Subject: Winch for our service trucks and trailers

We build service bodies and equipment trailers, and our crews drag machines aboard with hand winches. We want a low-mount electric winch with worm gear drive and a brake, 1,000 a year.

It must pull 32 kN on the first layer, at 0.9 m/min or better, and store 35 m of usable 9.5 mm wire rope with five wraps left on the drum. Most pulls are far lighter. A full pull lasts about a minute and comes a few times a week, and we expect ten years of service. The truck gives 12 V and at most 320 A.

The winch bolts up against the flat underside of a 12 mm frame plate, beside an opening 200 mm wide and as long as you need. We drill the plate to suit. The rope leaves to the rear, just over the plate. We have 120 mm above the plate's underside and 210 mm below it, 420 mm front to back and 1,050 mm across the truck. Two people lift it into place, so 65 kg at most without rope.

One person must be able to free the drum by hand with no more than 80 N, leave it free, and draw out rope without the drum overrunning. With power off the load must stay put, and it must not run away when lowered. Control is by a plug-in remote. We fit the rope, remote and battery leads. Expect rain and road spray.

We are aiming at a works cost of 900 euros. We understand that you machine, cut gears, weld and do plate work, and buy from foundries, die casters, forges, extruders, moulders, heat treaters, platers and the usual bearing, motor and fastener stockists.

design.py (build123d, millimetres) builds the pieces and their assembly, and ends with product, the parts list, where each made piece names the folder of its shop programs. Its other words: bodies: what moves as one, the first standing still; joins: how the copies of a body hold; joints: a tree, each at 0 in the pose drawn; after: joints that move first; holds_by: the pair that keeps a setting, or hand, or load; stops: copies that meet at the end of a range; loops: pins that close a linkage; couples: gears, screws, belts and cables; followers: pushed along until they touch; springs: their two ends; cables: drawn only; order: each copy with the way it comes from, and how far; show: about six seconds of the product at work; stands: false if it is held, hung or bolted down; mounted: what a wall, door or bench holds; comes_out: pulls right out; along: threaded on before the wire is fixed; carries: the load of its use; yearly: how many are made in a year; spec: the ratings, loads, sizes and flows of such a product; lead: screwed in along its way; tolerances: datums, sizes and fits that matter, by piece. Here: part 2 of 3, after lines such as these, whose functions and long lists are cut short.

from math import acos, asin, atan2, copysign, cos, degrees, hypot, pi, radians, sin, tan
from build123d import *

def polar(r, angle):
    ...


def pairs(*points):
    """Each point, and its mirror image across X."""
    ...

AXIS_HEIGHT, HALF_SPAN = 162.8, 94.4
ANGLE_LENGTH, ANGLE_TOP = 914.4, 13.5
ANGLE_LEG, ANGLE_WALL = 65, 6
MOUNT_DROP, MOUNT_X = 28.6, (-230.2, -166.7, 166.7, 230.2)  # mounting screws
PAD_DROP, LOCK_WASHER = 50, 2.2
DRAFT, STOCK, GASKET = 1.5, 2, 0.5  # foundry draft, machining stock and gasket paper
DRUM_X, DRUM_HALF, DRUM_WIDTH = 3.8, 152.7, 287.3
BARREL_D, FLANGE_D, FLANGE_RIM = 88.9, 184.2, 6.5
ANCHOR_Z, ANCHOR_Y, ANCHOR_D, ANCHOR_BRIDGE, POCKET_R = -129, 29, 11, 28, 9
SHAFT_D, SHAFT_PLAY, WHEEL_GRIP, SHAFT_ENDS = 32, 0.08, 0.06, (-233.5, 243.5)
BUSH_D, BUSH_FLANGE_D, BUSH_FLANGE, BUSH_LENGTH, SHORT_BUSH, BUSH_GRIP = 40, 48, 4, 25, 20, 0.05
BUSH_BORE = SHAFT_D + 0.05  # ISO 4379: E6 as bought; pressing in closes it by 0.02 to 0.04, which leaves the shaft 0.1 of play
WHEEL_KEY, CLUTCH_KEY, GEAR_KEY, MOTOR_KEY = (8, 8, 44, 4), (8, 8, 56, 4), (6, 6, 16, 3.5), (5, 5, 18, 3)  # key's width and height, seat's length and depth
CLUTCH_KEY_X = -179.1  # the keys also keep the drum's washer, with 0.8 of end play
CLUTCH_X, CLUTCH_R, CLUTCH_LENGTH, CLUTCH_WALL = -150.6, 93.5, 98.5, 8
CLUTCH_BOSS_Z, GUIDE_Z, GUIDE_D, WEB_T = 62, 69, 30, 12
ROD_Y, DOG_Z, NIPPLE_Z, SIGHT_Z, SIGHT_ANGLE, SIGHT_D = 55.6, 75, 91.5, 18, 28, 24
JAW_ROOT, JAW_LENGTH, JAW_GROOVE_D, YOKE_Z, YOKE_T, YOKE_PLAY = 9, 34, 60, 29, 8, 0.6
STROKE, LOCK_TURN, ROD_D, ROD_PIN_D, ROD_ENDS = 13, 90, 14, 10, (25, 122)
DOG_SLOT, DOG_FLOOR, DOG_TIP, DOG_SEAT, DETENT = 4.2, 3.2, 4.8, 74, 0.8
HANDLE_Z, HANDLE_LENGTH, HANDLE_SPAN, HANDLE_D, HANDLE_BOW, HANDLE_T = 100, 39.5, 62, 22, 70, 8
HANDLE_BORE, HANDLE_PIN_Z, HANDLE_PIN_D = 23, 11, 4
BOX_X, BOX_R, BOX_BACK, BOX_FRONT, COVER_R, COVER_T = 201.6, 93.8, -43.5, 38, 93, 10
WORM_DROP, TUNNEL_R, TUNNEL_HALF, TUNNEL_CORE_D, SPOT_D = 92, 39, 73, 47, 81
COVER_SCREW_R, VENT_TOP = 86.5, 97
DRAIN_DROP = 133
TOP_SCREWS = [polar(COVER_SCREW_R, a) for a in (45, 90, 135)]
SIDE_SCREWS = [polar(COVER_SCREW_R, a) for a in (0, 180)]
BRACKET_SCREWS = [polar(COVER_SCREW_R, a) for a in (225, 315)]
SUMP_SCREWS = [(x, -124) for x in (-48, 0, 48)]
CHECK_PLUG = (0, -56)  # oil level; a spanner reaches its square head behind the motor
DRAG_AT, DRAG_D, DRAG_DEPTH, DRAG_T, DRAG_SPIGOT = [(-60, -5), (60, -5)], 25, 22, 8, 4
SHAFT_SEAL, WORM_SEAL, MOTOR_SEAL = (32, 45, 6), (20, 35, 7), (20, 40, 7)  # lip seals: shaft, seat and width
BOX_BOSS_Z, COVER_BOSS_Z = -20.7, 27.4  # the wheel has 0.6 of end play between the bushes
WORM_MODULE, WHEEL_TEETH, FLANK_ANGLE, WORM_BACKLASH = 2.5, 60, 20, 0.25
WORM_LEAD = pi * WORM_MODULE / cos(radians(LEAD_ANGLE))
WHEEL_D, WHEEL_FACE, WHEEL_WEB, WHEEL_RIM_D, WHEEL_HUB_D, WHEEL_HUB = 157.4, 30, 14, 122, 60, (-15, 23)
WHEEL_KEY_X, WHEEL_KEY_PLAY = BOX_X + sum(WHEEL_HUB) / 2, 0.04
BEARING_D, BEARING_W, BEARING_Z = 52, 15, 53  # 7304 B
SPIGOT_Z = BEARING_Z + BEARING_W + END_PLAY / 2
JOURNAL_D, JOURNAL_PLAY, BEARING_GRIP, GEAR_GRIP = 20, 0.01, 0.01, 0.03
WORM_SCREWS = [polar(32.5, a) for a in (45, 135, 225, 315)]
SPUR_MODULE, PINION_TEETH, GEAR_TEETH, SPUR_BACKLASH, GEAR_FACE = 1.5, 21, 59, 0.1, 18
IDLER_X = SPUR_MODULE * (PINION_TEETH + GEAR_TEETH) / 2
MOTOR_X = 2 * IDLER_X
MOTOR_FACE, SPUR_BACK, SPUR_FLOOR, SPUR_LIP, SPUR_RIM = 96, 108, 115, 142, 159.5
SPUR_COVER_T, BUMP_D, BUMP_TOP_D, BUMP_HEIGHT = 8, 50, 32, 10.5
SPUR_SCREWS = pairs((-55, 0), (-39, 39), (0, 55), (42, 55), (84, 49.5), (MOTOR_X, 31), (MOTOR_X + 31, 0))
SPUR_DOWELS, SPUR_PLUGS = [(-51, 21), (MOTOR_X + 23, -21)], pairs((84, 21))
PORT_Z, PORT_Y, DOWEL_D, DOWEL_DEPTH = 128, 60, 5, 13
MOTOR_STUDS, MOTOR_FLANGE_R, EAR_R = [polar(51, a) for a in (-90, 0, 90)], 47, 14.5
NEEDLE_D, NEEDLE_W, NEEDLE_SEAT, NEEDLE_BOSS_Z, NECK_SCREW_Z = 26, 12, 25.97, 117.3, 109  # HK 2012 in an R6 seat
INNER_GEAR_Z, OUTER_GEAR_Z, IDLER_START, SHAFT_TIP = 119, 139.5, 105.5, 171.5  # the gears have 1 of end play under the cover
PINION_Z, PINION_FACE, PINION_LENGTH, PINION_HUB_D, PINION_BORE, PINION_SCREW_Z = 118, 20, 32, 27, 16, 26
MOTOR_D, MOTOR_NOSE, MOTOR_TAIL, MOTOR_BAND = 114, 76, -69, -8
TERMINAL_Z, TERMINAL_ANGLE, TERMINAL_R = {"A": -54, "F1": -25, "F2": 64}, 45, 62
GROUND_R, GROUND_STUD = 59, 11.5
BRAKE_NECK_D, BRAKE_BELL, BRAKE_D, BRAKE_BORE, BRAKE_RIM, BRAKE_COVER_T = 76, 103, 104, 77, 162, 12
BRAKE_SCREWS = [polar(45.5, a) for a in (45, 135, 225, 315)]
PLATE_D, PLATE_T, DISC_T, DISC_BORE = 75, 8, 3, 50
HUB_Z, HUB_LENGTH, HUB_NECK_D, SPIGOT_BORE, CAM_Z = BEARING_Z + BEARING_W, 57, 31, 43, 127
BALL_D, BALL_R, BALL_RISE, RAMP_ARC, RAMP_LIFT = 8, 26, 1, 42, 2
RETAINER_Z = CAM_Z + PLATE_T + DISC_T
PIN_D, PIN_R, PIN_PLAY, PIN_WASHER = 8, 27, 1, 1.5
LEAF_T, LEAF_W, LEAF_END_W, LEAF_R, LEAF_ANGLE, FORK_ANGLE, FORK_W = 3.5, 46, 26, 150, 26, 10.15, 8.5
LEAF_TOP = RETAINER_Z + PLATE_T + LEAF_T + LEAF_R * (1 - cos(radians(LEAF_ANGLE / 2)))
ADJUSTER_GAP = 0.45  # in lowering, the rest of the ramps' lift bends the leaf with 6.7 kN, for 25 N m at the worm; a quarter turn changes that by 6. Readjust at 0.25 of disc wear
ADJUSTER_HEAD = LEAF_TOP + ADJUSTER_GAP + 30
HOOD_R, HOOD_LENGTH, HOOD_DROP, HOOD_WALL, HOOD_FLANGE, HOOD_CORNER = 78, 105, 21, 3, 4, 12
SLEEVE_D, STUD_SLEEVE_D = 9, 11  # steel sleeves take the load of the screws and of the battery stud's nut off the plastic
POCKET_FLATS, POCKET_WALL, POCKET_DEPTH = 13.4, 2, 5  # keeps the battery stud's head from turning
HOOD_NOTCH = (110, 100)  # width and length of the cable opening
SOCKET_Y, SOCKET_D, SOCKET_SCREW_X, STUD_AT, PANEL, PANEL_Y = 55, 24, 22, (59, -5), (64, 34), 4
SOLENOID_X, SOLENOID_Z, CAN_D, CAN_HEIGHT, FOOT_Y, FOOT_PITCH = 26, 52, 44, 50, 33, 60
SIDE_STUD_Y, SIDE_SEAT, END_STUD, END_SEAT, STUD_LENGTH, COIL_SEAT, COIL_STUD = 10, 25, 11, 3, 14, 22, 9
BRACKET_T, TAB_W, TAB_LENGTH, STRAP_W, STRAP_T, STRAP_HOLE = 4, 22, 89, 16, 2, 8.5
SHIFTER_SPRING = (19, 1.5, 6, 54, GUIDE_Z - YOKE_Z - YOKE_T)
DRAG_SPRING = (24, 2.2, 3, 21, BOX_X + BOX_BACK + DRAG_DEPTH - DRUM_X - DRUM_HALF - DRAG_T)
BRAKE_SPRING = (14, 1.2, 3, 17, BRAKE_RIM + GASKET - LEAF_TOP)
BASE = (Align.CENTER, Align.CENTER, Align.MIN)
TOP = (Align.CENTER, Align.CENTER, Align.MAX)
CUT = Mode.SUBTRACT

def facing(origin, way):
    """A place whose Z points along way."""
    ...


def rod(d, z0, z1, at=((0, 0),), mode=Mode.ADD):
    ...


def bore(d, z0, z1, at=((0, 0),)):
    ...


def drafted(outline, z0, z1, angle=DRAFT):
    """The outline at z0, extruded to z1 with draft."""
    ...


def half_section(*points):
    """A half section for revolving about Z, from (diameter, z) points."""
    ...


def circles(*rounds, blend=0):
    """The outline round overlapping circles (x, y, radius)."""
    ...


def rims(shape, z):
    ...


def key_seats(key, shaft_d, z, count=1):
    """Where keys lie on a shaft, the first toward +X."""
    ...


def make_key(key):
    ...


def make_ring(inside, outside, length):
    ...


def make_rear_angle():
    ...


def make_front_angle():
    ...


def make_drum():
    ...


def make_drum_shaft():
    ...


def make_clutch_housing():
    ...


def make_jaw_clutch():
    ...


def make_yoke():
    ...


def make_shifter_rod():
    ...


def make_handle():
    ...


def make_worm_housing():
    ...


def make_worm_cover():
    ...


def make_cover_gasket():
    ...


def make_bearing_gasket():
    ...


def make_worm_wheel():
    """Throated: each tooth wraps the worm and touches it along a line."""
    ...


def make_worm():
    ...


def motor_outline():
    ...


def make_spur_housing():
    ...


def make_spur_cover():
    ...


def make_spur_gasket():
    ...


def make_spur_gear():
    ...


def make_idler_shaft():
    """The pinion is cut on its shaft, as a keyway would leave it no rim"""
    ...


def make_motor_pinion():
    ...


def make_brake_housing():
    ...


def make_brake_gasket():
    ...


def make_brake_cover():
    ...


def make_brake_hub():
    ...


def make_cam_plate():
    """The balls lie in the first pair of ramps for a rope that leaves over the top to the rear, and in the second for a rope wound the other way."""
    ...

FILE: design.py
def make_brake_disc():
    return make_ring(DISC_BORE, BRAKE_BORE - 1, DISC_T)


def make_retainer():
    with BuildPart() as retainer:
        rod(PLATE_D, 0, PLATE_T)
        with Locations(*pairs((0, PIN_R))):
            Hole((PIN_D + PIN_PLAY) / 2)
    return retainer.part


def leaf_outline(half):
    """Tapered toward its ends, so that it bends evenly."""
    with BuildSketch() as outline:
        Polygon(*[(sx * x, sy * w / 2) for sx, sy in ((1, 1), (-1, -1)) for x, w in ((half, LEAF_END_W), (5, LEAF_W), (-5, LEAF_W), (-half, LEAF_END_W))])
    return outline.sketch

def make_leaf_spring():
    """A bow along X with a fork at each end; Z = 0 is its crown."""
    with BuildPart() as leaf:
        with BuildSketch(Plane.YZ):
            with Locations((0, -LEAF_T / 2)):
                Rectangle(LEAF_W + 2, LEAF_T)
        revolve(axis=Axis((0, 0, -LEAF_T - LEAF_R), (0, 1, 0)), revolution_arc=LEAF_ANGLE / 2)
        with BuildSketch():
            add(leaf_outline((LEAF_R + LEAF_T) * sin(radians(LEAF_ANGLE / 2)) + 0.1))
        extrude(amount=-3 * LEAF_T, mode=Mode.INTERSECT)
        with BuildSketch(Pos(Z=-LEAF_T - LEAF_R) * Rot(Y=FORK_ANGLE) * Pos(Z=LEAF_R - 2)):
            with Locations((5, 0)):
                SlotCenterToCenter(10, FORK_W)
        extrude(amount=2 * LEAF_T, mode=CUT)
        mirror(about=Plane.YZ)
    return leaf.part


def make_drag_disc():
    """Its spigot sticks in the spring, which is shorter than the pocket is deep."""
    spigot = DRAG_SPRING[0] - 2 * DRAG_SPRING[1] - 0.1
    with BuildPart() as disc:
        add(drafted(circles((0, 0, DRAG_D / 2 - 0.25)), 0, DRAG_T))
        add(drafted(circles((0, 0, spigot / 2)), DRAG_T, DRAG_T + DRAG_SPIGOT))
    return disc.part


def make_spring(outside, wire, coils, free, fitted):
    return make_ring(outside - 2 * wire, outside, fitted)


# ---------------------------------------------------------------- solenoids

def hood_outline(r, inset=0):
    with BuildSketch() as outline:
        Circle(r - inset)
        split(bisect_by=Plane.ZX.offset(inset - HOOD_DROP))
        fillet(outline.vertices().group_by(Axis.Y)[0], HOOD_CORNER - inset)
    return outline.sketch


def hood_room():
    room = drafted(hood_outline(HOOD_R, HOOD_WALL), 0, HOOD_LENGTH - HOOD_WALL, 1)
    return room.fillet(1.5, rims(room, HOOD_LENGTH - HOOD_WALL))


def make_solenoid_cover():
    with BuildPart() as hood:
        add(drafted(hood_outline(HOOD_R), 0, HOOD_LENGTH, 1))
        fillet(rims(hood, HOOD_LENGTH), 1.5)
        add(drafted(hood_outline(COVER_R - 0.5), 0, HOOD_FLANGE, 1))
        add(hood_room(), mode=CUT)
        with Locations((*STUD_AT, HOOD_LENGTH - HOOD_WALL)):
            add(drafted(hex_outline(POCKET_FLATS + 2 * POCKET_WALL), 0, -POCKET_DEPTH, 1))
            add(drafted(hex_outline(POCKET_FLATS), -POCKET_DEPTH, 0, 1), mode=CUT)
        with BuildSketch(Plane.ZX.offset(-HOOD_DROP - 1)):
            Trapezoid(HOOD_NOTCH[0], HOOD_NOTCH[1], 87, rotation=-90, align=(Align.CENTER, Align.MIN))
        extrude(amount=10, mode=CUT)
        with BuildSketch(Plane.XY.offset(HOOD_LENGTH)):  # recess for the label
            with Locations((0, PANEL_Y)):
                RectangleRounded(*PANEL, 5)
        extrude(amount=-0.5, mode=CUT)
        for d, places in ((SLEEVE_D + 0.4, TOP_SCREWS + SIDE_SCREWS), (SOCKET_D + 0.5, [(0, SOCKET_Y)]), (5.5, [(x, SOCKET_Y) for x in (-SOCKET_SCREW_X, SOCKET_SCREW_X)]), (STUD_SLEEVE_D + 0.3, [STUD_AT])):
            with Locations(*places):
                Hole(d / 2)
    return hood.part


def bracket_base():
    """The flat that lies on the worm cover, up to the bend at its right edge."""
    (x, y), bend = BRACKET_SCREWS[1], -1.5 * BRACKET_T
    with BuildSketch() as base:
        Polygon((-x - 9, y - 9), (-x + 14, y - 9), (-x + 26, -44), (x - 26, -44), (x - 14, y - 9), (x + 9, y - 9), (x + 9, y + 9), (x - 16, -26),
                (bend - 4, -14), (bend - 4, FOOT_Y - TAB_W / 2), (bend, FOOT_Y - TAB_W / 2), (bend, FOOT_Y + TAB_W / 2), (-38, FOOT_Y + TAB_W / 2), (-x + 16, -26), (-x - 9, y + 9))
        fillet(base.vertices().filter_by(lambda v: abs(v.X - bend) > 1), 3)
        with Locations(*BRACKET_SCREWS):
            Circle(3.5, mode=CUT)
    return base.sketch


def make_solenoid_bracket():
    t = BRACKET_T
    with BuildPart() as bracket:
        extrude(bracket_base(), t)
        with BuildSketch(Plane.XZ.offset(-FOOT_Y)):
            with BuildLine():
                FilletPolyline((-3 * t, t / 2), (0, t / 2), (0, TAB_LENGTH), radius=1.5 * t)
            trace(line_width=t)
        extrude(amount=TAB_W / 2, both=True)
        with Locations(*[facing((t, FOOT_Y, SOLENOID_Z + side * FOOT_PITCH / 2), (1, 0, 0)) for side in (-1, 1)]):
            Hole(2.75, 2 * t)
    return bracket.part


def make_link_strap():
    with BuildPart() as strap:
        with BuildSketch():
            SlotCenterToCenter(2 * SOLENOID_X, STRAP_W)
            with GridLocations(2 * SOLENOID_X, 0, 2, 1):
                Circle(STRAP_HOLE / 2, mode=CUT)
        extrude(amount=STRAP_T)
    return strap.part


def make_field_strap():
    """From a solenoid's side stud round to its end stud, in the solenoid's own frame."""
    x, z = -SIDE_SEAT - STRAP_T / 2, -END_SEAT - STRAP_T / 2
    with BuildPart() as strap:
        with BuildSketch(Plane.XZ):
            with BuildLine():
                FilletPolyline((x, SIDE_STUD_Y + STRAP_W / 2), (x, z), (-END_STUD + 7, z), radius=1.5 * STRAP_T)
            trace(line_width=STRAP_T)
        extrude(amount=STRAP_W / 2, both=True)
        with Locations(facing((x, 0, SIDE_STUD_Y), (1, 0, 0))):
            Hole(STRAP_HOLE / 2, STRAP_T)
        with BuildSketch():
            with Locations((-END_STUD / 2, 0)):
                SlotCenterToCenter(END_STUD, STRAP_HOLE)
        extrude(amount=-10, mode=CUT)
    return strap.part


# ---------------------------------------------------------------- bought parts

def hex_outline(flats):
    with BuildSketch() as outline:
        RegularPolygon(flats / 2, 6, major_radius=False)
    return outline.sketch


def hexagon(flats, z0, z1):
    return Solid.extrude(hex_outline(flats).face(), (0, 0, z1 - z0)).translate((0, 0, z0))


HEX_HEAD = {5: (8, 3.5), 6: (10, 4), 8: (13, 5.3), 10: (16, 6.4)}  # across flats, height


def make_hex_screw(d, length):
    with BuildPart() as screw:
        add(hexagon(HEX_HEAD[d][0], 0, HEX_HEAD[d][1]))
        rod(d, -length, 0)
    return screw.part


def make_socket_screw(d, length, head_d, key):
    with BuildPart() as screw:
        rod(head_d, 0, d)
        rod(d, -length, 0)
        add(hexagon(key, d / 2, d), mode=CUT)
    return screw.part


def make_set_screw(d, length, key, dog=0):
    with BuildPart() as screw:
        rod(d, dog - length, 0)
        if dog:
            rod(4, -length, 0)
        add(hexagon(key, -0.4 * d, 0), mode=CUT)
    return screw.part


def make_pan_screw():
    with BuildPart() as screw:
        rod(9.5, 0, 3.7)
        fillet(rims(screw, 3.7), 2)
        rod(5, -16, 0)
        with Locations((0, 0, 3.7)), PolarLocations(0, 2, 0, 180):
            Box(4.5, 1, 2, align=TOP, mode=CUT)
    return screw.part


def make_nut(d, height):
    with BuildPart() as nut:
        add(hexagon(HEX_HEAD[d][0], 0, height))
        Hole(d / 2)
    return nut.part


def make_lock_nut():
    with BuildPart() as nut:
        add(hexagon(HEX_HEAD[5][0], 0, 4.7))
        rod(7.5, 4.7, 6.2)
        Hole(2.5)
    return nut.part


def make_pin(d, length):
    with BuildPart() as pin:
        rod(d, 0, length)
        chamfer(pin.edges().filter_by(GeomType.CIRCLE), 0.5)
    return pin.part


def make_clip(inside, outside, thickness, mouth):
    with BuildPart() as clip:
        add(make_ring(inside, outside, thickness))
        Box(outside, mouth, 4 * thickness, align=(Align.MIN, Align.CENTER, Align.CENTER), mode=CUT)
    return clip.part

def make_bush(length):
    """Z = 0 is the flange's seat."""
    with BuildPart() as bush:
        rod(BUSH_FLANGE_D, 0, BUSH_FLANGE)
        rod(BUSH_D + BUSH_GRIP, BUSH_FLANGE - length, 0)
        chamfer(rims(bush, BUSH_FLANGE - length), 0.5)
        Hole(BUSH_BORE / 2)
        bore(3, BUSH_FLANGE - length, 0, [(0, BUSH_BORE / 2 - 0.5)])  # grease groove
    return bush.part


def make_seal(shaft_d, seat_d, width):
    """The rubber case and the lip at their free sizes."""
    with BuildPart() as seal:
        revolve(half_section((shaft_d + 1, 0), (seat_d + 0.2, 0), (seat_d + 0.2, width), (shaft_d + 1, width), (shaft_d - 0.8, width / 2)), Axis.Z)
    return seal.part


def make_outer_ring():
    with BuildPart() as ring:
        add(make_ring(31.2, BEARING_D, BEARING_W))
        for z in (0, BEARING_W - 0.5):
            bore(42, z, z + 0.5)
    return ring.part


def make_rubber_plug():
    with BuildPart() as plug:
        rod(13.5, 0, 4)
        rod(8.3, -8, -0.3)
        rod(8, -1, 0)
    return plug.part


def make_inspection_plug():
    """A hollow shank with a bead that snaps behind the wall."""
    d = SIGHT_D - 0.1
    with BuildPart() as plug:
        revolve(half_section((0, 1), (30, 1), (30, 0), (d, 0), (d, -9.6), (d + 1.1, -10), (d - 0.6, -13), (d - 2, -13), (d - 2, 0), (0, 0)), Axis.Z)
    return plug.part


def make_drain_plug():
    with BuildPart() as plug:
        rod(16, -8, 2)
        Box(11, 11, 10.8, align=BASE)
    return plug.part


def make_vent():
    with BuildPart() as vent:
        rod(16, -8, 2)
        add(hexagon(17, 2, 8))
        rod(10, 8, 9.5)
        add(hexagon(11, 9.5, 13))
        rod(8, 13, 16)
        Hole(1.5)
    return vent.part


def make_grease_nipple():
    with BuildPart() as nipple:
        add(hexagon(7, 0, 3))
        revolve(half_section((0, -5.5), (6, -5.5), (6, 1), (4.5, 1), (4.5, 5), (6.5, 6.5), (6.5, 7.5), (4, 9.5), (0, 9.5)), Axis.Z)
        Hole(1)
    return nipple.part

def terminal(z, angle=TERMINAL_ANGLE):
    """A motor terminal's place, Z outward."""
    return Rot(Z=angle) * Pos(Z=z) * Plane.YZ.location


MOTOR_TERMINALS = [terminal(z) * Pos(Z=TERMINAL_R) for z in TERMINAL_Z.values()]
GROUND = terminal(TERMINAL_Z["A"], -90) * Pos(Z=GROUND_R)


def make_motor():
    r = MOTOR_D / 2
    with BuildPart() as motor:
        rod(MOTOR_D, MOTOR_TAIL, MOTOR_BAND)
        fillet(rims(motor, MOTOR_TAIL), 4)
        rod(MOTOR_D - 1, MOTOR_BAND, MOTOR_NOSE)
        with BuildSketch(Plane.XY.offset(MOTOR_NOSE)):
            add(motor_outline())
        extrude(amount=MOTOR_FACE - MOTOR_NOSE)
        rod(MOTOR_SEAL[1] - 0.05, MOTOR_FACE, MOTOR_FACE + 4)
        rod(10, MOTOR_FACE, SPUR_BACK + 13, MOTOR_STUDS)
        bore(JOURNAL_D + 0.1, MOTOR_NOSE - 20, SPUR_BACK)
        with BuildSketch(terminal((TERMINAL_Z["A"] + TERMINAL_Z["F1"]) / 2) * Pos(Z=r - 3)):
            SlotCenterToCenter(TERMINAL_Z["F1"] - TERMINAL_Z["A"], 22, rotation=90)
        extrude(amount=6)
        for z in TERMINAL_Z.values():
            with Locations(terminal(z)):
                rod(17, r - 3, TERMINAL_R)
                rod(8, r, TERMINAL_R + STUD_LENGTH)
        with Locations(terminal(TERMINAL_Z["A"], -90)):  # ground stud
            rod(14, r - 3, GROUND_R)
            rod(8, r, GROUND_R + GROUND_STUD)
    return motor.part


def make_motor_shaft():
    with BuildPart() as shaft:
        rod(JOURNAL_D, MOTOR_NOSE - 19.9, PINION_Z)
        rod(PINION_BORE - 0.02, PINION_Z, PINION_Z + PINION_LENGTH)
        with Locations(*key_seats(MOTOR_KEY, PINION_BORE, PINION_Z + PINION_FACE / 2 + 1)):
            add(make_key(MOTOR_KEY), mode=CUT)
    return shaft.part


SIDE_STUDS = [facing((side * SIDE_SEAT, 0, SIDE_STUD_Y), (side, 0, 0)) for side in (1, -1)]
END_STUDS = [facing((side * END_STUD, 0, -END_SEAT), (0, 0, -1)) for side in (1, -1)]
COIL_STUDS = [facing((side * 8, COIL_SEAT, FOOT_Y), (0, 1, 0)) for side in (1, -1)]


def make_solenoid():
    """Upright, its foot toward -Y; the open contact's studs at the sides, the closed contact's underneath."""
    with BuildPart() as solenoid:
        rod(CAN_D, 0, CAN_HEIGHT)
        fillet(rims(solenoid, CAN_HEIGHT), 4)
        with Locations((0, BRACKET_T / 2 - SOLENOID_X, FOOT_Y)):
            Box(FOOT_PITCH + 14, 2, TAB_W - 2, align=(Align.CENTER, Align.MIN, Align.CENTER))
            Box(20, 6, TAB_W - 2, align=(Align.CENTER, Align.MIN, Align.CENTER))
            with Locations(*[facing((side * FOOT_PITCH / 2, 0, 0), (0, 1, 0)) for side in (-1, 1)]):
                Hole(2.75, 3)
        with Locations(*SIDE_STUDS, *END_STUDS):
            rod(14, -5, 0)
            rod(8, 0, STUD_LENGTH)
        with Locations(*COIL_STUDS):
            rod(10, -5, 0)
            rod(5, 0, COIL_STUD)
    return solenoid.part


def make_socket():
    with BuildPart() as socket:
        with BuildSketch():
            Circle(17)
            with GridLocations(2 * SOCKET_SCREW_X, 0, 2, 1):
                Circle(7)
            make_hull()
            with GridLocations(2 * SOCKET_SCREW_X, 0, 2, 1):
                Circle(2.75, mode=CUT)
        extrude(amount=5)
        rod(SOCKET_D, -14, 0)
        rod(27, 5, 16)
        with PolarLocations(6, 3, 90):
            bore(4, 4, 16)
            rod(4, -20, -14)
    return socket.part


def make_dust_cap():
    """Z = 0 is the socket's flange; a loop ties the cap to a ring under it."""
    with BuildPart() as cap:
        rod(32, 0, 1.5)
        rod(33, 4, 12.5)
        with BuildSketch(Plane.XY.offset(11)):  # finger tab
            Polygon((-13, -7), (-5, -26), (5, -26), (13, -7))
        extrude(amount=1.5)
        with BuildSketch(Plane.YZ):
            with Locations((20, 6.25)):
                SlotOverall(42, 12.5)
                SlotOverall(39, 9.5, mode=CUT)
            split(bisect_by=Plane.YZ.offset(14))
        extrude(amount=5, both=True)
        bore(26.3, 0, 11)
    return cap.part


# ---------------------------------------------------------------- assembly

MAIN = Pos(Z=AXIS_HEIGHT) * Plane.YZ.location  # Z along the drum shaft
DRUM, BOX = MAIN * Pos(Z=DRUM_X), MAIN * Pos(Z=BOX_X)
FLIP = Rot(Y=180)
CLUTCH = MAIN * Pos(Z=CLUTCH_X) * FLIP
SHIFTER = CLUTCH * Pos(Y=ROD_Y)
COVER = BOX * Pos(Z=BOX_FRONT + GASKET)
HOOD = COVER * Pos(Z=COVER_T)
HOOD_END = HOOD * Pos(Z=HOOD_LENGTH)
SPUR = Pos(BOX_X, 0, AXIS_HEIGHT - WORM_DROP) * Plane.XZ.location
IDLER, MOTOR, BRAKE = SPUR * Pos(X=IDLER_X), SPUR * Pos(X=MOTOR_X), SPUR * Rot(X=180)
SPUR_COVER = SPUR * Pos(Z=SPUR_RIM + GASKET)
BRAKE_TOP = BRAKE * Pos(Z=BRAKE_RIM + GASKET + BRAKE_COVER_T)
SOLENOID_ROW = Pos(HOOD.position.X + SOLENOID_Z, 0, AXIS_HEIGHT)
SOLENOIDS = [SOLENOID_ROW * Pos(Y=side * SOLENOID_X) for side in (1, -1)]
CANS = [SOLENOIDS[0], SOLENOIDS[1] * Rot(Z=180)]  # foot to foot
COILS = [can * seat for can in CANS for seat in COIL_STUDS]
UPWARD = Rot(X=-90)  # turns Z onto Y
MOUNTS = [facing((x, side * (HALF_SPAN + ANGLE_WALL), AXIS_HEIGHT - MOUNT_DROP), (0, side, 0)) for side in (-1, 1) for x in MOUNT_X]


def spread(frame, places, z=0):
    return [frame * Pos(x, y, z) for x, y in places]


def copies(piece, places):
    return [place * piece for place in places]


if __name__ == "__main__":
    gear, gear_key, cover_screw = make_spur_gear(), make_key(GEAR_KEY), make_hex_screw(6, 25)
    worm_ends = (SPUR, SPUR * FLIP)
    socket_screws = [(x, SOCKET_Y) for x in (-SOCKET_SCREW_X, SOCKET_SCREW_X)]
    feet = [SOLENOID_ROW * facing((side * FOOT_PITCH / 2, 0, FOOT_Y), (0, 1, 0)) for side in (-1, 1)]
    stud = HOOD_END * Pos(*STUD_AT)
    terminals = [place * seat * Pos(Z=STRAP_T) for place in SOLENOIDS for seat in SIDE_STUDS + END_STUDS] + [MOTOR * seat for seat in [*MOTOR_TERMINALS, GROUND]]
    assembly = Compound(children=[
        Pos(0, -HALF_SPAN, AXIS_HEIGHT + ANGLE_TOP) * make_front_angle(),  # Front angle-1
        Pos(0, HALF_SPAN, AXIS_HEIGHT + ANGLE_TOP) * make_rear_angle(),  # Rear angle-1
        *copies(make_clip(10.2, 18.1, LOCK_WASHER, 0.6), MOUNTS + spread(MOTOR, MOTOR_STUDS, SPUR_BACK)),  # Lock washer
        *copies(make_hex_screw(10, 25), [MOUNTS[k] * Pos(Z=LOCK_WASHER) for k in (0, 1, 2, 4, 5, 6)]),  # Mounting screw
        *copies(make_socket_screw(10, 20, 16, 8), [MOUNTS[k] * Pos(Z=LOCK_WASHER) for k in (3, 7)]),  # Short mounting screw, thread lock

        DRUM * make_drum(),  # Drum-1
        DRUM * Pos(0, BARREL_D / 2 - 0.5, ANCHOR_Z) * UPWARD * make_set_screw(10, 12, 5),  # Rope screw-1
        MAIN * make_drum_shaft(),  # Drum shaft-1
        *copies(make_bush(BUSH_LENGTH), [DRUM * Pos(Z=DRUM_HALF - BUSH_FLANGE), DRUM * FLIP * Pos(Z=DRUM_HALF - BUSH_FLANGE), CLUTCH * Pos(Z=CLUTCH_BOSS_Z) * FLIP]),  # Bush
        *copies(make_bush(SHORT_BUSH), [BOX * Pos(Z=BOX_BOSS_Z), BOX * Pos(Z=COVER_BOSS_Z) * FLIP]),  # Short bush
        *copies(make_ring(32.2, 48, 1.5), [BOX * Pos(Z=WHEEL_HUB[0] - 1.6), DRUM * Pos(Z=-DRUM_HALF - 1.6)]),  # Shaft washer
        DRUM * Pos(Z=DRUM_HALF + 0.05) * make_ring(32.2, 64, 1.5),  # Drum washer-1
        *copies(Box(WHEEL_KEY[2] - WHEEL_KEY[0], *WHEEL_KEY[:2], align=BASE), [MAIN * seat for seat in key_seats(WHEEL_KEY, SHAFT_D, WHEEL_KEY_X, 4)]),  # Wheel key
        *copies(make_key(CLUTCH_KEY), [MAIN * seat for seat in key_seats(CLUTCH_KEY, SHAFT_D, CLUTCH_KEY_X, 2)]),  # Clutch key
        *copies(make_drag_disc(), spread(DRUM, DRAG_AT, DRUM_HALF)),  # Drag disc
        *copies(make_spring(*DRAG_SPRING), spread(DRUM, DRAG_AT, DRUM_HALF + DRAG_T)),  # Drag spring

        CLUTCH * make_clutch_housing(),  # Clutch housing-1
        CLUTCH * Pos(Z=JAW_ROOT) * make_jaw_clutch(),  # Jaw clutch-1
        CLUTCH * Pos(Z=YOKE_Z) * make_yoke(),  # Yoke-1
        SHIFTER * make_shifter_rod(),  # Shifter rod-1
        SHIFTER * Pos(Z=YOKE_Z - 1.05) * Rot(Z=-90) * make_clip(8, 16, 1, 7),  # Yoke clip-1
        SHIFTER * Pos(Z=YOKE_Z + YOKE_T) * make_spring(*SHIFTER_SPRING),  # Shifter spring-1
        SHIFTER * Pos(0, DOG_TIP + 12, DOG_Z) * UPWARD * make_set_screw(6, 12, 3, 3),  # Dog screw-1
        SHIFTER * Pos(Z=HANDLE_Z) * make_handle(),  # Handle-1
        SHIFTER * Pos(0, -10, HANDLE_Z + HANDLE_PIN_Z) * UPWARD * make_pin(HANDLE_PIN_D, 20),  # Handle pin-1
        CLUTCH * Pos(0, CLUTCH_R - 1.8, DOG_Z) * UPWARD * make_rubber_plug(),  # Rubber plug-1
        *copies(make_grease_nipple(), [CLUTCH * Pos(0, CLUTCH_R - 2.2, NIPPLE_Z) * UPWARD, CLUTCH * Pos(Z=CLUTCH_LENGTH)]),  # Grease nipple
        CLUTCH * Rot(Z=SIGHT_ANGLE) * Pos(0, CLUTCH_R - 0.1, SIGHT_Z) * UPWARD * make_inspection_plug(),  # Inspection plug-1

        BOX * make_worm_housing(),  # Worm housing-1
        BOX * Pos(Z=BOX_BACK) * make_seal(*SHAFT_SEAL),  # Shaft seal-1
        BOX * make_worm_wheel(),  # Worm wheel-1
        BOX * Pos(Z=BOX_FRONT) * make_cover_gasket(),  # Cover gasket-1
        COVER * make_worm_cover(),  # Worm cover-1
        *copies(cover_screw, spread(HOOD, BRACKET_SCREWS, BRACKET_T) + spread(HOOD, SUMP_SCREWS, 1.6) + spread(HOOD, TOP_SCREWS, HOOD_FLANGE + 1.6) + spread(BRAKE_TOP, BRAKE_SCREWS)),  # Cover screw
        *copies(make_socket_screw(6, 25, 10, 5), spread(HOOD, SIDE_SCREWS, HOOD_FLANGE + 1.6)),  # Side screw
        *copies(make_ring(6.4, 12, 1.6), spread(HOOD, SUMP_SCREWS) + spread(HOOD, TOP_SCREWS + SIDE_SCREWS, HOOD_FLANGE)),  # Washer M6
        *copies(make_vent(), [BOX * Pos(Y=VENT_TOP) * UPWARD, IDLER * Pos(0, PORT_Y, PORT_Z) * UPWARD]),  # Vent
        *copies(make_drain_plug(), [BOX * Pos(Y=-DRAIN_DROP) * Rot(X=90), IDLER * Pos(0, -PORT_Y, PORT_Z) * Rot(X=90)]),  # Drain plug
        HOOD * Pos(*CHECK_PLUG) * make_drain_plug(),  # Check plug-1
        *copies(make_set_screw(12, 8, 6), spread(SPUR_COVER, SPUR_PLUGS, SPUR_COVER_T)),  # Level plug
        SPUR * make_worm(),  # Worm-1
        *copies(make_ring(JOURNAL_D, 31, BEARING_W), [end * Pos(Z=BEARING_Z) for end in worm_ends]),  # Inner ring
        *copies(make_outer_ring(), [end * Pos(Z=BEARING_Z) for end in worm_ends]),  # Outer ring
        *copies(make_bearing_gasket(), [SPUR * Pos(Z=TUNNEL_HALF), BRAKE * Pos(Z=TUNNEL_HALF)]),  # Bearing gasket

        SPUR * make_spur_housing(),  # Spur housing-1
        *copies(make_socket_screw(6, 50, 10, 5), spread(SPUR, WORM_SCREWS, NECK_SCREW_Z) + spread(BRAKE, WORM_SCREWS, NECK_SCREW_Z)),  # Neck screw, thread lock
        SPUR * Pos(Z=SPIGOT_Z + 2) * make_seal(*WORM_SEAL),  # Worm seal-1
        MOTOR * Pos(Z=MOTOR_FACE + 5) * make_seal(*MOTOR_SEAL),  # Motor seal-1
        *copies(make_ring(JOURNAL_D, NEEDLE_D, NEEDLE_W), [IDLER * Pos(Z=NEEDLE_BOSS_Z - NEEDLE_W), *spread(SPUR_COVER, [(0, 0), (IDLER_X, 0)])]),  # Needle bearing
        *copies(make_ring(20.2, 35, 1.5), [IDLER * Pos(Z=INNER_GEAR_Z - 1.6), *spread(SPUR, [(0, 0), (IDLER_X, 0)], OUTER_GEAR_Z + GEAR_FACE + 0.05)]),  # Gear washer
        *copies(gear, [IDLER * Pos(Z=INNER_GEAR_Z), SPUR * Pos(Z=OUTER_GEAR_Z)]),  # Spur gear
        *copies(gear_key, [frame * key_seats(GEAR_KEY, JOURNAL_D, z)[0] for frame, z in ((IDLER, INNER_GEAR_Z + GEAR_FACE / 2), (SPUR, OUTER_GEAR_Z + GEAR_FACE / 2), (BRAKE, HUB_Z + HUB_LENGTH / 2))]),  # Gear key
        SPUR * Pos(Z=OUTER_GEAR_Z - 1.2) * make_clip(19, 24, 1.2, 3),  # Snap ring-1
        IDLER * make_idler_shaft(),  # Idler shaft-1
        MOTOR * make_motor(),  # Motor-1
        MOTOR * make_motor_shaft(),  # Motor shaft-1
        MOTOR * key_seats(MOTOR_KEY, PINION_BORE, PINION_Z + PINION_FACE / 2 + 1)[0] * make_key(MOTOR_KEY),  # Motor key-1
        MOTOR * Pos(Z=PINION_Z) * make_motor_pinion(),  # Motor pinion-1
        MOTOR * facing((-PINION_BORE / 2 - 6, 0, PINION_Z + PINION_SCREW_Z), (-1, 0, 0)) * make_set_screw(6, 6, 3),  # Pinion screw, thread lock-1
        *copies(make_nut(10, 8.4), spread(MOTOR, MOTOR_STUDS, SPUR_BACK + LOCK_WASHER)),  # Motor nut
        SPUR * Pos(Z=SPUR_RIM) * make_spur_gasket(),  # Spur gasket-1
        SPUR_COVER * make_spur_cover(),  # Spur cover-1
        *copies(make_pin(DOWEL_D, 20), spread(SPUR_COVER, SPUR_DOWELS, SPUR_COVER_T - 20.5)),  # Dowel
        *copies(make_hex_screw(6, 20), spread(SPUR_COVER, SPUR_SCREWS, SPUR_COVER_T)),  # Spur screw

        BRAKE * make_brake_housing(),  # Brake housing-1
        BRAKE * Pos(Z=HUB_Z) * make_brake_hub(),  # Brake hub-1
        *copies(Sphere(BALL_D / 2), spread(BRAKE, pairs((0, BALL_R)), CAM_Z - BALL_RISE)),  # Brake ball
        BRAKE * Pos(Z=CAM_Z + PLATE_T) * FLIP * make_cam_plate(),  # Cam plate-1
        BRAKE * Pos(Z=CAM_Z + PLATE_T) * make_brake_disc(),  # Brake disc-1
        BRAKE * Pos(Z=RETAINER_Z) * make_retainer(),  # Retainer-1
        BRAKE * Pos(Z=LEAF_TOP) * Rot(Z=90) * make_leaf_spring(),  # Leaf spring-1
        BRAKE * Pos(Z=LEAF_TOP) * make_spring(*BRAKE_SPRING),  # Brake spring-1

        BRAKE * Pos(Z=BRAKE_RIM + GASKET) * make_brake_cover(),  # Brake cover-1
        BRAKE * Pos(Z=BRAKE_RIM) * make_brake_gasket(),  # Brake gasket-1
        *copies(make_ring(8.2, 12, PIN_WASHER), spread(BRAKE_TOP, pairs((0, PIN_R)))),  # Sealing washer
        *copies(make_hex_screw(PIN_D, 35), spread(BRAKE_TOP, pairs((0, PIN_R)), PIN_WASHER)),  # Brake pin, thread lock
        BRAKE_TOP * make_ring(10, 16, 1.5),  # Thread seal-1
        BRAKE_TOP * Pos(Z=1.5) * make_nut(10, 5),  # Jam nut-1
        BRAKE * Pos(Z=ADJUSTER_HEAD) * make_hex_screw(10, 30),  # Adjusting screw-1

        HOOD * make_solenoid_bracket(),  # Solenoid bracket-1
        *copies(make_solenoid(), CANS),  # Solenoid
        *copies(make_hex_screw(5, 16), [foot * Pos(Z=BRACKET_T / 2 + 2) for foot in feet]),  # Foot screw
        *copies(make_lock_nut(), [foot * FLIP * Pos(Z=BRACKET_T / 2 + 2) for foot in feet] + [place * FLIP for place in spread(HOOD_END, socket_screws, -HOOD_WALL)] + COILS),  # Lock nut
        *copies(make_link_strap(), [SOLENOID_ROW * Pos(SIDE_SEAT, 0, SIDE_STUD_Y) * Plane.YZ.location, SOLENOID_ROW * Pos(END_STUD, 0, -END_SEAT - STRAP_T) * Rot(Z=90)]),  # Link strap
        *copies(make_field_strap(), SOLENOIDS),  # Field strap
        *copies(make_clip(8.1, 14.8, 2, 0.6), terminals),  # Terminal lock washer

        *copies(make_nut(8, 6.8), [seat * Pos(Z=2) for seat in terminals] + [stud * Pos(Z=1.6), stud * Pos(Z=10)]),  # Terminal nut
        *copies(make_ring(6.4, SLEEVE_D, HOOD_FLANGE - 0.2), spread(HOOD, TOP_SCREWS + SIDE_SCREWS)),  # Sleeve
        HOOD * make_solenoid_cover(),  # Solenoid cover-1
        stud * Pos(Z=-HOOD_WALL) * make_ring(8.4, STUD_SLEEVE_D, HOOD_WALL - 0.1),  # Stud sleeve-1
        stud * Pos(Z=-HOOD_WALL) * FLIP * make_hex_screw(8, 25),  # Battery stud-1
        *copies(make_ring(8.4, 16, 1.6), [stud * Pos(Z=z) for z in (0, 8.4)]),  # Washer M8
        HOOD_END * Pos(Y=SOCKET_Y) * make_socket(),  # Remote socket-1
        *copies(make_pan_screw(), spread(HOOD_END, socket_screws, 5)),  # Socket screw
        HOOD_END * Pos(0, SOCKET_Y, 5) * make_dust_cap(),  # Dust cap-1
    ])


def made(name, material, finish, **more):
    return {name: {"folder": name.lower().replace(" ", "_"), "material": material, "finish": finish, **more}}


def unit(name, material, finish, d=0, pitch=0, ends=()):
    """A bought part; ends are the Z of its male thread."""
    threads = {"threads": [{"male": True, "d": d, "pitch": pitch, "from": [0, 0, ends[0]], "to": [0, 0, ends[1]]}]} if d else {}
    return {"bought": name, "material": material, "finish": finish, **threads}


def at(place, x=0, y=0, z=0):
    return list((place * Pos(x, y, z)).position)


def studs(places, d, pitch, length):
    return [{"male": True, "d": d, "pitch": pitch, "from": at(place), "to": at(place, z=length)} for place in places]


def some(name, *numbers):
    return [f"{name}-{n}" for n in numbers]


def put(names, way, travel):
    return {"put": [names] if isinstance(names, str) else names, "from": way, "travel": travel}


def group(name, first, *steps):
    return {"group": name, "steps": [{"put": [first]}, *steps]}


def held(word, band, *points):
    """Faces or holes that are made closer than the general tolerance."""
    return [{"at": list(point), word: band} for point in points]


def bush_seats(*heights):
    return [{"at": [BUSH_D / 2, 0, z], "size": "H7", "position": 0.06} for z in heights]


def wire(d, colour, *points):
    return {"d": d, "finish": f"{colour} rubber", "through": [["frame", *point] for point in points]}


RIGHT, LEFT, REAR, FRONT, UP, DOWN = [1, 0, 0], [-1, 0, 0], [0, 1, 0], [0, -1, 0], [0, 0, 1], [0, 0, -1]
OUTWARD, LUG = [1, 0, 1], [1, 0, -1]  # along a motor terminal, and the way its cable meets it
CASTING = "aluminium A356"
GASKET_PAPER = "card"  # oil-proof gasket paper
LINING = "bakelite"
GEAR_STEEL, PAINT, PLATED = "case-hardening steel 16MnCr5", "light grey paint", "zinc flake steel"
LINE_PULL = 35600
STAGE = PINION_TEETH / GEAR_TEETH
ADJUSTER_IN = round(360 * ADJUSTER_GAP / 1.5)  # degrees until the screw meets the leaf
BRAKE_ON = RAMP_ARC * ADJUSTER_GAP / RAMP_LIFT  # degrees of the cam plate until the leaf meets the screw
JAM_OUT = int(360 * (ADJUSTER_HEAD - BRAKE_RIM - GASKET - BRAKE_COVER_T - 6.5) / 1.5)  # degrees until the nut meets the screw's head
SPIGOT_FACES = [(0, 23.5, SPIGOT_Z), (0, 33, TUNNEL_HALF + GASKET)]
DRUM_TURN = 360 * WHEEL_TEETH / STAGE ** 2  # degrees of the motor

product = {
    "name": "Low-mount electric worm gear winch",
    "yearly": 1000,
    "pieces": {
        **made("Front angle", "structural steel S355", "dark grey paint"),
        **made("Rear angle", "structural steel S355", "dark grey paint"),
        **made("Drum", "ductile iron", PAINT),  # EN-GJS-600-3
        **made("Drum shaft", "alloy steel 42CrMo4", "steel"),
        **made("Drag disc", LINING, "brown plastic"),
        **made("Drag spring", "spring steel", "steel"),
        **made("Clutch housing", CASTING, PAINT),
        **made("Jaw clutch", "alloy steel 42CrMo4", "steel"),
        **made("Yoke", "structural steel S355", "zinc steel"),
        **made("Shifter rod", "stainless steel 420", "stainless steel"),
        **made("Shifter spring", "spring steel", "steel"),
        **made("Handle", CASTING, "black paint"),
        **made("Worm housing", CASTING, PAINT),
        **made("Worm cover", CASTING, PAINT),
        **made("Worm wheel", "phosphor bronze", "bronze"),
        **made("Worm", GEAR_STEEL, "steel"),
        **made("Cover gasket", GASKET_PAPER, "card"),
        **made("Bearing gasket", GASKET_PAPER, "card"),
        **made("Spur gasket", GASKET_PAPER, "card"),
        **made("Brake gasket", GASKET_PAPER, "card"),
        **made("Spur housing", CASTING, PAINT),
        **made("Spur cover", CASTING, PAINT),
        **made("Spur gear", GEAR_STEEL, "steel"),
        **made("Idler shaft", GEAR_STEEL, "steel"),
        **made("Motor pinion", GEAR_STEEL, "steel"),
        **made("Brake housing", "aluminium 6061-T6", PAINT),
        **made("Brake cover", "aluminium 6061-T6", PAINT, threads=[{"male": False, "d": 10, "pitch": 1.5, "from": [0, 0, BRAKE_COVER_T], "to": [0, 0, 0]}]),
        **made("Brake hub", GEAR_STEEL, "steel"),
        **made("Cam plate", GEAR_STEEL, "steel"),
        **made("Brake disc", LINING, "brown plastic"),
        **made("Retainer", GEAR_STEEL, "steel"),
        **made("Leaf spring", "spring steel", "steel"),
        **made("Brake spring", "spring steel", "steel"),
        **made("Solenoid cover", "ASA", "dark grey plastic"),
        **made("Solenoid bracket", "mild steel S235", "zinc steel"),
        **made("Link strap", "copper", "copper"),
        **made("Field strap", "copper", "copper"),
        **{name: {"bought": size, "finish": "steel" if name in ("Dowel", "Brake ball") else PLATED} for name, size in {
            "Mounting screw": "ISO4017 M10x25", "Short mounting screw, thread lock": "ISO4762 M10x20", "Rope screw": "ISO4026 M10x12", "Cover screw": "ISO4017 M6x25",
            "Side screw": "ISO4762 M6x25", "Neck screw, thread lock": "ISO4762 M6x50 10.9", "Spur screw": "ISO4017 M6x20", "Pinion screw, thread lock": "ISO4026 M6x6",
            "Brake pin, thread lock": "ISO4017 M8x35", "Adjusting screw": "ISO4017 M10x30", "Foot screw": "ISO4017 M5x16",
            "Socket screw": "ISO7045 M5x16", "Motor nut": "ISO4032 M10", "Jam nut": "ISO4035 M10",
            "Terminal nut": "ISO4032 M8", "Lock nut": "ISO7040 M5", "Washer M8": "ISO7089 M8", "Washer M6": "ISO7089 M6",
            "Dowel": "ISO2338 5x20", "Yoke clip": "DIN6799 8", "Brake ball": "BALL 8"}.items()},
        "Lock washer": unit("spring lock washer DIN 127 B 10", "spring steel", PLATED),
        "Terminal lock washer": unit("spring lock washer DIN 127 B 8", "spring steel", PLATED),
        "Sleeve": unit("compression limiter 6.4x9x3.8", "steel", PLATED),
        "Stud sleeve": unit("compression limiter 8.4x11x2.9", "steel", PLATED),
        "Battery stud": unit("terminal stud M8x25, brazed to its 25 mm2 cable", "brass C360", "brass", 8, 1.25, (0, -25)),
        "Bush": unit("flanged bronze bush ISO 4379 32x40x25, with grease groove", "phosphor bronze", "bronze"),
        "Short bush": unit("flanged bronze bush ISO 4379 32x40x20, with grease groove", "phosphor bronze", "bronze"),
        "Shaft washer": unit("thrust washer 32x48x1.5", "phosphor bronze", "bronze"),
        "Drum washer": unit("thrust washer 32x64x1.5", "phosphor bronze", "bronze"),
        "Gear washer": unit("thrust washer 20x35x1.5", "phosphor bronze", "bronze"),
        "Wheel key": unit("square key 8x8x36, square ends, heat treated", "alloy steel 42CrMo4", "steel"),
        "Clutch key": unit("square key 8x8x56, round ends, heat treated", "alloy steel 42CrMo4", "steel"),
        "Gear key": unit("parallel key DIN 6885 A 6x6x16", "steel C45", "steel"),
        "Motor key": unit("parallel key DIN 6885 A 5x5x18", "steel C45", "steel"),
        "Handle pin": unit("coiled spring pin ISO 8750 4x20", "stainless steel 304", "stainless steel"),
        "Snap ring": unit("circlip DIN 471 20x1.2", "spring steel", "blackened steel"),
        "Dog screw": unit("dog point set screw ISO 4028 M6x12, thread lock", "steel", "blackened steel", 6, 1, (0, -9)),
        "Inner ring": unit("angular contact ball bearing 7304 B 20x52x15", "bearing steel 100Cr6", "steel"),
        "Outer ring": unit("angular contact ball bearing 7304 B 20x52x15", "bearing steel 100Cr6", "steel"),
        "Needle bearing": unit("drawn cup needle bearing HK 2012 20x26x12", "bearing steel 100Cr6", "steel"),
        "Shaft seal": unit("shaft lip seal 32x45x6", "rubber NBR", "black rubber"),
        "Worm seal": unit("shaft lip seal DIN 3760 20x35x7", "rubber NBR", "black rubber"),
        "Motor seal": unit("shaft lip seal DIN 3760 20x40x7", "rubber NBR", "black rubber"),
        "Sealing washer": unit("sealing washer DIN 7603 A 8x12x1.5", "aluminium", "aluminium"),
        "Thread seal": unit("thread sealing washer M10", "steel", "zinc steel"),
        "Vent": unit("relief vent with reducer M16x1.5 taper", "steel", "zinc steel", 16, 1.5, (2, -8)),
        "Drain plug": unit("square head plug M16x1.5 taper", "steel", "zinc steel", 16, 1.5, (2, -8)),
        "Check plug": unit("square head plug M16x1.5 taper", "steel", "zinc steel", 16, 1.5, (2, -8)),
        "Level plug": unit("socket plug DIN 906 M12x1.5", "steel", PLATED, 12, 1.5, (0, -8)),
        "Grease nipple": unit("grease nipple DIN 71412 A M6", "steel", "zinc steel", 6, 1, (0, -5.5)),
        "Rubber plug": unit("rubber blanking plug 8 mm", "rubber EPDM", "black rubber"),
        "Inspection plug": unit("push-in blanking plug 24 mm", "LDPE", "black plastic"),
        "Motor": {**unit("series wound DC winch motor 12 V 1500 W", "steel", "dark grey paint"), "grams": 7000,
                  "threads": studs([Pos(x, y, SPUR_BACK) for x, y in MOTOR_STUDS], 10, 1.5, 13) + studs(MOTOR_TERMINALS, 8, 1.25, STUD_LENGTH) + studs([GROUND], 8, 1.25, GROUND_STUD)},
        "Motor shaft": unit("series wound DC winch motor 12 V 1500 W", "steel", "steel"),
        "Solenoid": {**unit("changeover winch solenoid 12 V 300 A", "steel", "zinc steel"), "grams": 400,
                     "threads": studs(SIDE_STUDS + END_STUDS, 8, 1.25, STUD_LENGTH) + studs(COIL_STUDS, 5, 0.8, COIL_STUD)},
        "Remote socket": unit("three-pole flanged socket 12 V 10 A", "PA6", "black plastic"),
        "Dust cap": unit("tethered dust cap for the socket", "rubber EPDM", "black rubber"),
    },
    "bodies": {
        "frame": ["Worm housing-1"],
        "rotor": ["Motor shaft-1", "Motor key-1", "Motor pinion-1", "Pinion screw, thread lock-1"],
        "idler": ["Idler shaft-1", "Spur gear-1", "Gear key-1"],
        "worm": ["Worm-1", "Spur gear-2", "Snap ring-1", "Brake hub-1", *some("Gear key", 2, 3), *some("Inner ring", 1, 2), *some("Brake ball", 1, 2)],
        "cam": ["Cam plate-1"],
        "retainer": ["Brake disc-1", "Retainer-1", "Leaf spring-1"],
        "shaft": ["Drum shaft-1", "Worm wheel-1", *some("Wheel key", 1, 2, 3, 4), *some("Clutch key", 1, 2), *some("Shaft washer", 1, 2)],
        "drum": ["Drum-1", "Rope screw-1", *some("Bush", 1, 2)],
        "clutch": ["Jaw clutch-1"],
        "yoke": ["Yoke-1"],
        "shifter": ["Shifter rod-1", "Yoke clip-1", "Handle-1", "Handle pin-1"],
        "adjuster": ["Adjusting screw-1"],
        "jam nut": ["Jam nut-1"],
    },
    "joins": [
        *[[part, seat, "press"] for seat, parts in {
            "Drum-1": some("Bush", 1, 2), "Clutch housing-1": ["Bush-3", "Rubber plug-1"], "Worm cover-1": ["Short bush-2"],
            "Worm housing-1": ["Short bush-1", "Shaft seal-1"], "Spur housing-1": ["Worm seal-1", "Motor seal-1", "Needle bearing-1", *some("Dowel", 1, 2)],
            "Spur cover-1": some("Needle bearing", 2, 3), "Drum shaft-1": ["Worm wheel-1"], "Idler shaft-1": ["Spur gear-1"], "Worm-1": some("Inner ring", 1, 2),
            "Handle-1": ["Handle pin-1"], "Remote socket-1": ["Dust cap-1"]}.items() for part in parts],
        ["Snap ring-1", "Worm-1", "snap"], ["Yoke clip-1", "Shifter rod-1", "snap"], ["Inspection plug-1", "Clutch housing-1", "snap"],
    ],
    "joints": [
        {"name": "motor", "type": "hinge", "on": "frame", "moves": "rotor", "at": at(MOTOR), "axis": FRONT},
        {"name": "idler", "type": "hinge", "on": "frame", "moves": "idler", "at": at(IDLER), "axis": FRONT},
        {"name": "worm", "type": "hinge", "on": "frame", "moves": "worm", "at": at(SPUR), "axis": FRONT},
        {"name": "shaft", "type": "hinge", "on": "frame", "moves": "shaft", "at": at(BOX), "axis": RIGHT},
        # The rod slides in the housing and carries the yoke; the two joints name them the other way round
        {"name": "pull", "type": "slide", "on": "frame", "moves": "yoke", "at": at(SHIFTER), "axis": LEFT, "range": [0, STROKE]},
        # The dog doesn't clamp the rod: at the end of the turn the spring draws the detent onto it, and the stroke falls back by that much
        {"name": "lock", "type": "hinge", "on": "yoke", "moves": "shifter", "at": at(SHIFTER), "axis": LEFT, "range": [0, LOCK_TURN], "after": {"pull": STROKE},
         "holds_by": ["Dog screw-1", "Shifter rod-1"]},
        {"name": "clutch", "type": "slide", "on": "shaft", "moves": "clutch", "at": at(CLUTCH), "axis": LEFT, "range": [0, STROKE]},
        # With the clutch in, the jaws drive the drum, with 5 degrees of play each way; the drag discs hold it only when it is out
        {"name": "free spool", "type": "hinge", "on": "shaft", "moves": "drum", "at": at(DRUM), "axis": RIGHT, "after": {"pull": STROKE},
         "holds_by": ["Drag disc-1", "Drum-1"]},
        # In lowering the cam plate lags and climbs the balls until the leaf meets its screw; the leaf's bending after that, and the balls' rolling, are left out
        {"name": "brake", "type": "screw", "on": "worm", "moves": "cam", "at": at(SPUR), "axis": FRONT, "pitch": -360 * RAMP_LIFT / RAMP_ARC, "range": [0, BRAKE_ON], "holds_by": "load"},
        {"name": "lift", "type": "slide", "on": "frame", "moves": "retainer", "at": at(BRAKE_TOP), "axis": REAR, "range": [0, ADJUSTER_GAP]},
        # The screw follows the leaf a further 1.5 mm as the disc wears, and takes its thread seal along when it comes out
        {"name": "adjust", "type": "screw", "on": "frame", "moves": "adjuster", "at": at(BRAKE_TOP), "axis": FRONT, "pitch": 1.5, "range": [-20 * 360, ADJUSTER_IN],
         "after": {"jam": 360}, "comes_out": True, "holds_by": ["Jam nut-1", "Adjusting screw-1"]},
        {"name": "jam", "type": "screw", "on": "adjuster", "moves": "jam nut", "at": at(BRAKE_TOP), "axis": REAR, "pitch": 1.5, "range": [0, JAM_OUT]},
    ],
    "stops": [{"joint": joint, "at": end, "between": ["Shifter rod-1", "Dog screw-1"]} for joint, ends in (("pull", (0, STROKE)), ("lock", (0, LOCK_TURN))) for end in ends]
             + [{"joint": joint, "at": end, "between": ["Adjusting screw-1", "Leaf spring-1"]} for joint, end in (("adjust", ADJUSTER_IN), ("lift", ADJUSTER_GAP))],
    "followers": [{"joint": "lift", "between": ["Brake disc-1", "Cam plate-1"], "toward": -1}],
    "loops": [{"between": ["yoke", "clutch"], "type": "slot", "at": at(CLUTCH, z=YOKE_Z + YOKE_T / 2), "axis": RIGHT, "along": UP}],
    "couples": [
        {"follows": "idler", "drive": "motor", "ratio": -STAGE, "between": ["Spur gear-1", "Motor pinion-1"]},
        {"follows": "worm", "drive": "idler", "ratio": -STAGE, "between": ["Spur gear-2", "Idler shaft-1"]},
        {"follows": "shaft", "drive": "worm", "ratio": 1 / WHEEL_TEETH, "between": ["Worm wheel-1", "Worm-1"]},
    ],
    "springs": [{"copy": "Shifter spring-1", "from": ["yoke", at(SHIFTER, z=YOKE_Z + YOKE_T)], "to": ["frame", at(SHIFTER, z=GUIDE_Z)]},
                {"copy": "Brake spring-1", "from": ["retainer", at(BRAKE, z=LEAF_TOP)], "to": ["frame", at(BRAKE, z=BRAKE_RIM + GASKET)]}],
    # Each cable has a lug under its terminal's nut, and the socket's leads are 150 long, so that the cover lifts off on them; lugs and slack are left out
    "cables": [
        wire(8, "red", (at(HOOD_END, *STUD_AT, -HOOD_WALL - 7), [-1, -1, 0]), (at(SOLENOIDS[0], SIDE_SEAT + 10, 0, -6), FRONT), (at(SOLENOIDS[1] * SIDE_STUDS[0], z=10), [0, -1, 1])),
        wire(8, "black", (at(SOLENOIDS[0] * END_STUDS[0], z=10), DOWN), (at(MOTOR * MOTOR_TERMINALS[0], z=1), LUG)),
        wire(8, "black", (at(SOLENOIDS[0] * END_STUDS[1], z=10), DOWN), (at(MOTOR, 10, 63, -8), RIGHT), (at(MOTOR * MOTOR_TERMINALS[1], z=1), LUG)),
        wire(8, "black", (at(SOLENOIDS[1] * END_STUDS[1], z=10), DOWN), (at(MOTOR, 10, 63, 52), RIGHT), (at(MOTOR * MOTOR_TERMINALS[2], z=1), LUG)),
        wire(2.5, "red", (at(SOLENOIDS[0] * SIDE_STUDS[0], z=10), UP), (at(HOOD_END, 0, SOCKET_Y + 6, -20), RIGHT)),
        wire(2.5, "green", (at(HOOD_END, 5, SOCKET_Y - 3, -20), LEFT), (at(SOLENOIDS[0], 22, 22, 46), DOWN), (at(COILS[0], z=8), FRONT)),
        wire(2.5, "yellow", (at(HOOD_END, -5, SOCKET_Y - 3, -20), LEFT), (at(SOLENOIDS[1], 22, -22, 46), DOWN), (at(COILS[3], z=8), REAR)),
        wire(2.5, "black", (at(COILS[2], z=8), UP), (at(SOLENOID_ROW, -12, 0, 60), REAR), (at(COILS[1], z=8), DOWN)),
        wire(2.5, "black", (at(COILS[1], z=8), DOWN), (at(SOLENOIDS[0], -14, 24, -22), DOWN), (at(MOTOR, -42, 44, TERMINAL_Z["A"] - 8), [-1, 0, -1]),
             (at(MOTOR, -59, 0, MOTOR_TAIL - 3), DOWN), (at(MOTOR, -42, -43, TERMINAL_Z["A"]), [1, 0, -1]), (at(MOTOR * GROUND, z=1), RIGHT)),
    ],
    "order": [
        # Each shaft goes through its lip seal in a thin sleeve that covers keyseats and grooves
        {"put": ["Worm housing-1"]}, put("Short bush-1", RIGHT, 80), put("Shaft seal-1", LEFT, 10),
        group("drum shaft", "Drum shaft-1", *[put(f"Wheel key-{k}", way, 10) for k, way in enumerate((REAR, UP, FRONT, DOWN), 1)],
              put("Worm wheel-1", RIGHT, 65), put("Shaft washer-1", LEFT, 425)),
        put("@drum shaft", RIGHT, 480), put("Cover gasket-1", RIGHT, 10),
        group("worm cover", "Worm cover-1", put("Short bush-2", LEFT, 30), put("Check plug-1", RIGHT, 12)),
        put("@worm cover", RIGHT, 30), put(some("Washer M6", 1, 2, 3), RIGHT, 10), put(some("Cover screw", 3, 4, 5), RIGHT, 30),
        {"put": ["Worm-1"], "path": [[0, -8 * WORM_LEAD, 0], [0, -160, 0]], "lead": WORM_LEAD, "at": at(SPUR)},
        put(["Inner ring-1", "Outer ring-1"], FRONT, 120), put(["Inner ring-2", "Outer ring-2"], REAR, 90),

        put(some("Drag spring", 1, 2), LEFT, 25), put(some("Drag disc", 1, 2), LEFT, 10), put("Drum washer-1", LEFT, 395),
        group("drum", "Drum-1", put("Bush-1", RIGHT, 30), put("Bush-2", LEFT, 40), put("Rope screw-1", UP, 15)),
        put("@drum", LEFT, 395), put("Shaft washer-2", LEFT, 90), put("Clutch key-1", REAR, 30), put("Clutch key-2", FRONT, 30),
        group("shifter", "Shifter rod-1", put("Yoke-1", RIGHT, 15), put("Yoke clip-1", UP, 15), put("Shifter spring-1", LEFT, 90), put("Jaw clutch-1", DOWN, 60)),
        put("@shifter", LEFT, 90),
        group("clutch housing", "Clutch housing-1", put("Bush-3", RIGHT, 90), put("Grease nipple-1", UP, 10), put("Grease nipple-2", LEFT, 10),
              put("Inspection plug-1", [0, *polar(1, 90 - SIGHT_ANGLE)], 15)),
        put("@clutch housing", LEFT, 130), put("Dog screw-1", UP, 35), put("Rubber plug-1", UP, 10), put("Handle-1", LEFT, 25), put("Handle pin-1", UP, 25),
        # The clutch housing finds its line on the shaft before the mounting screws are tightened
        put("Front angle-1", FRONT, 20), put(some("Lock washer", 1, 2, 3, 4), FRONT, 10), put([*some("Mounting screw", 1, 2, 3), "Short mounting screw, thread lock-1"], FRONT, 30),
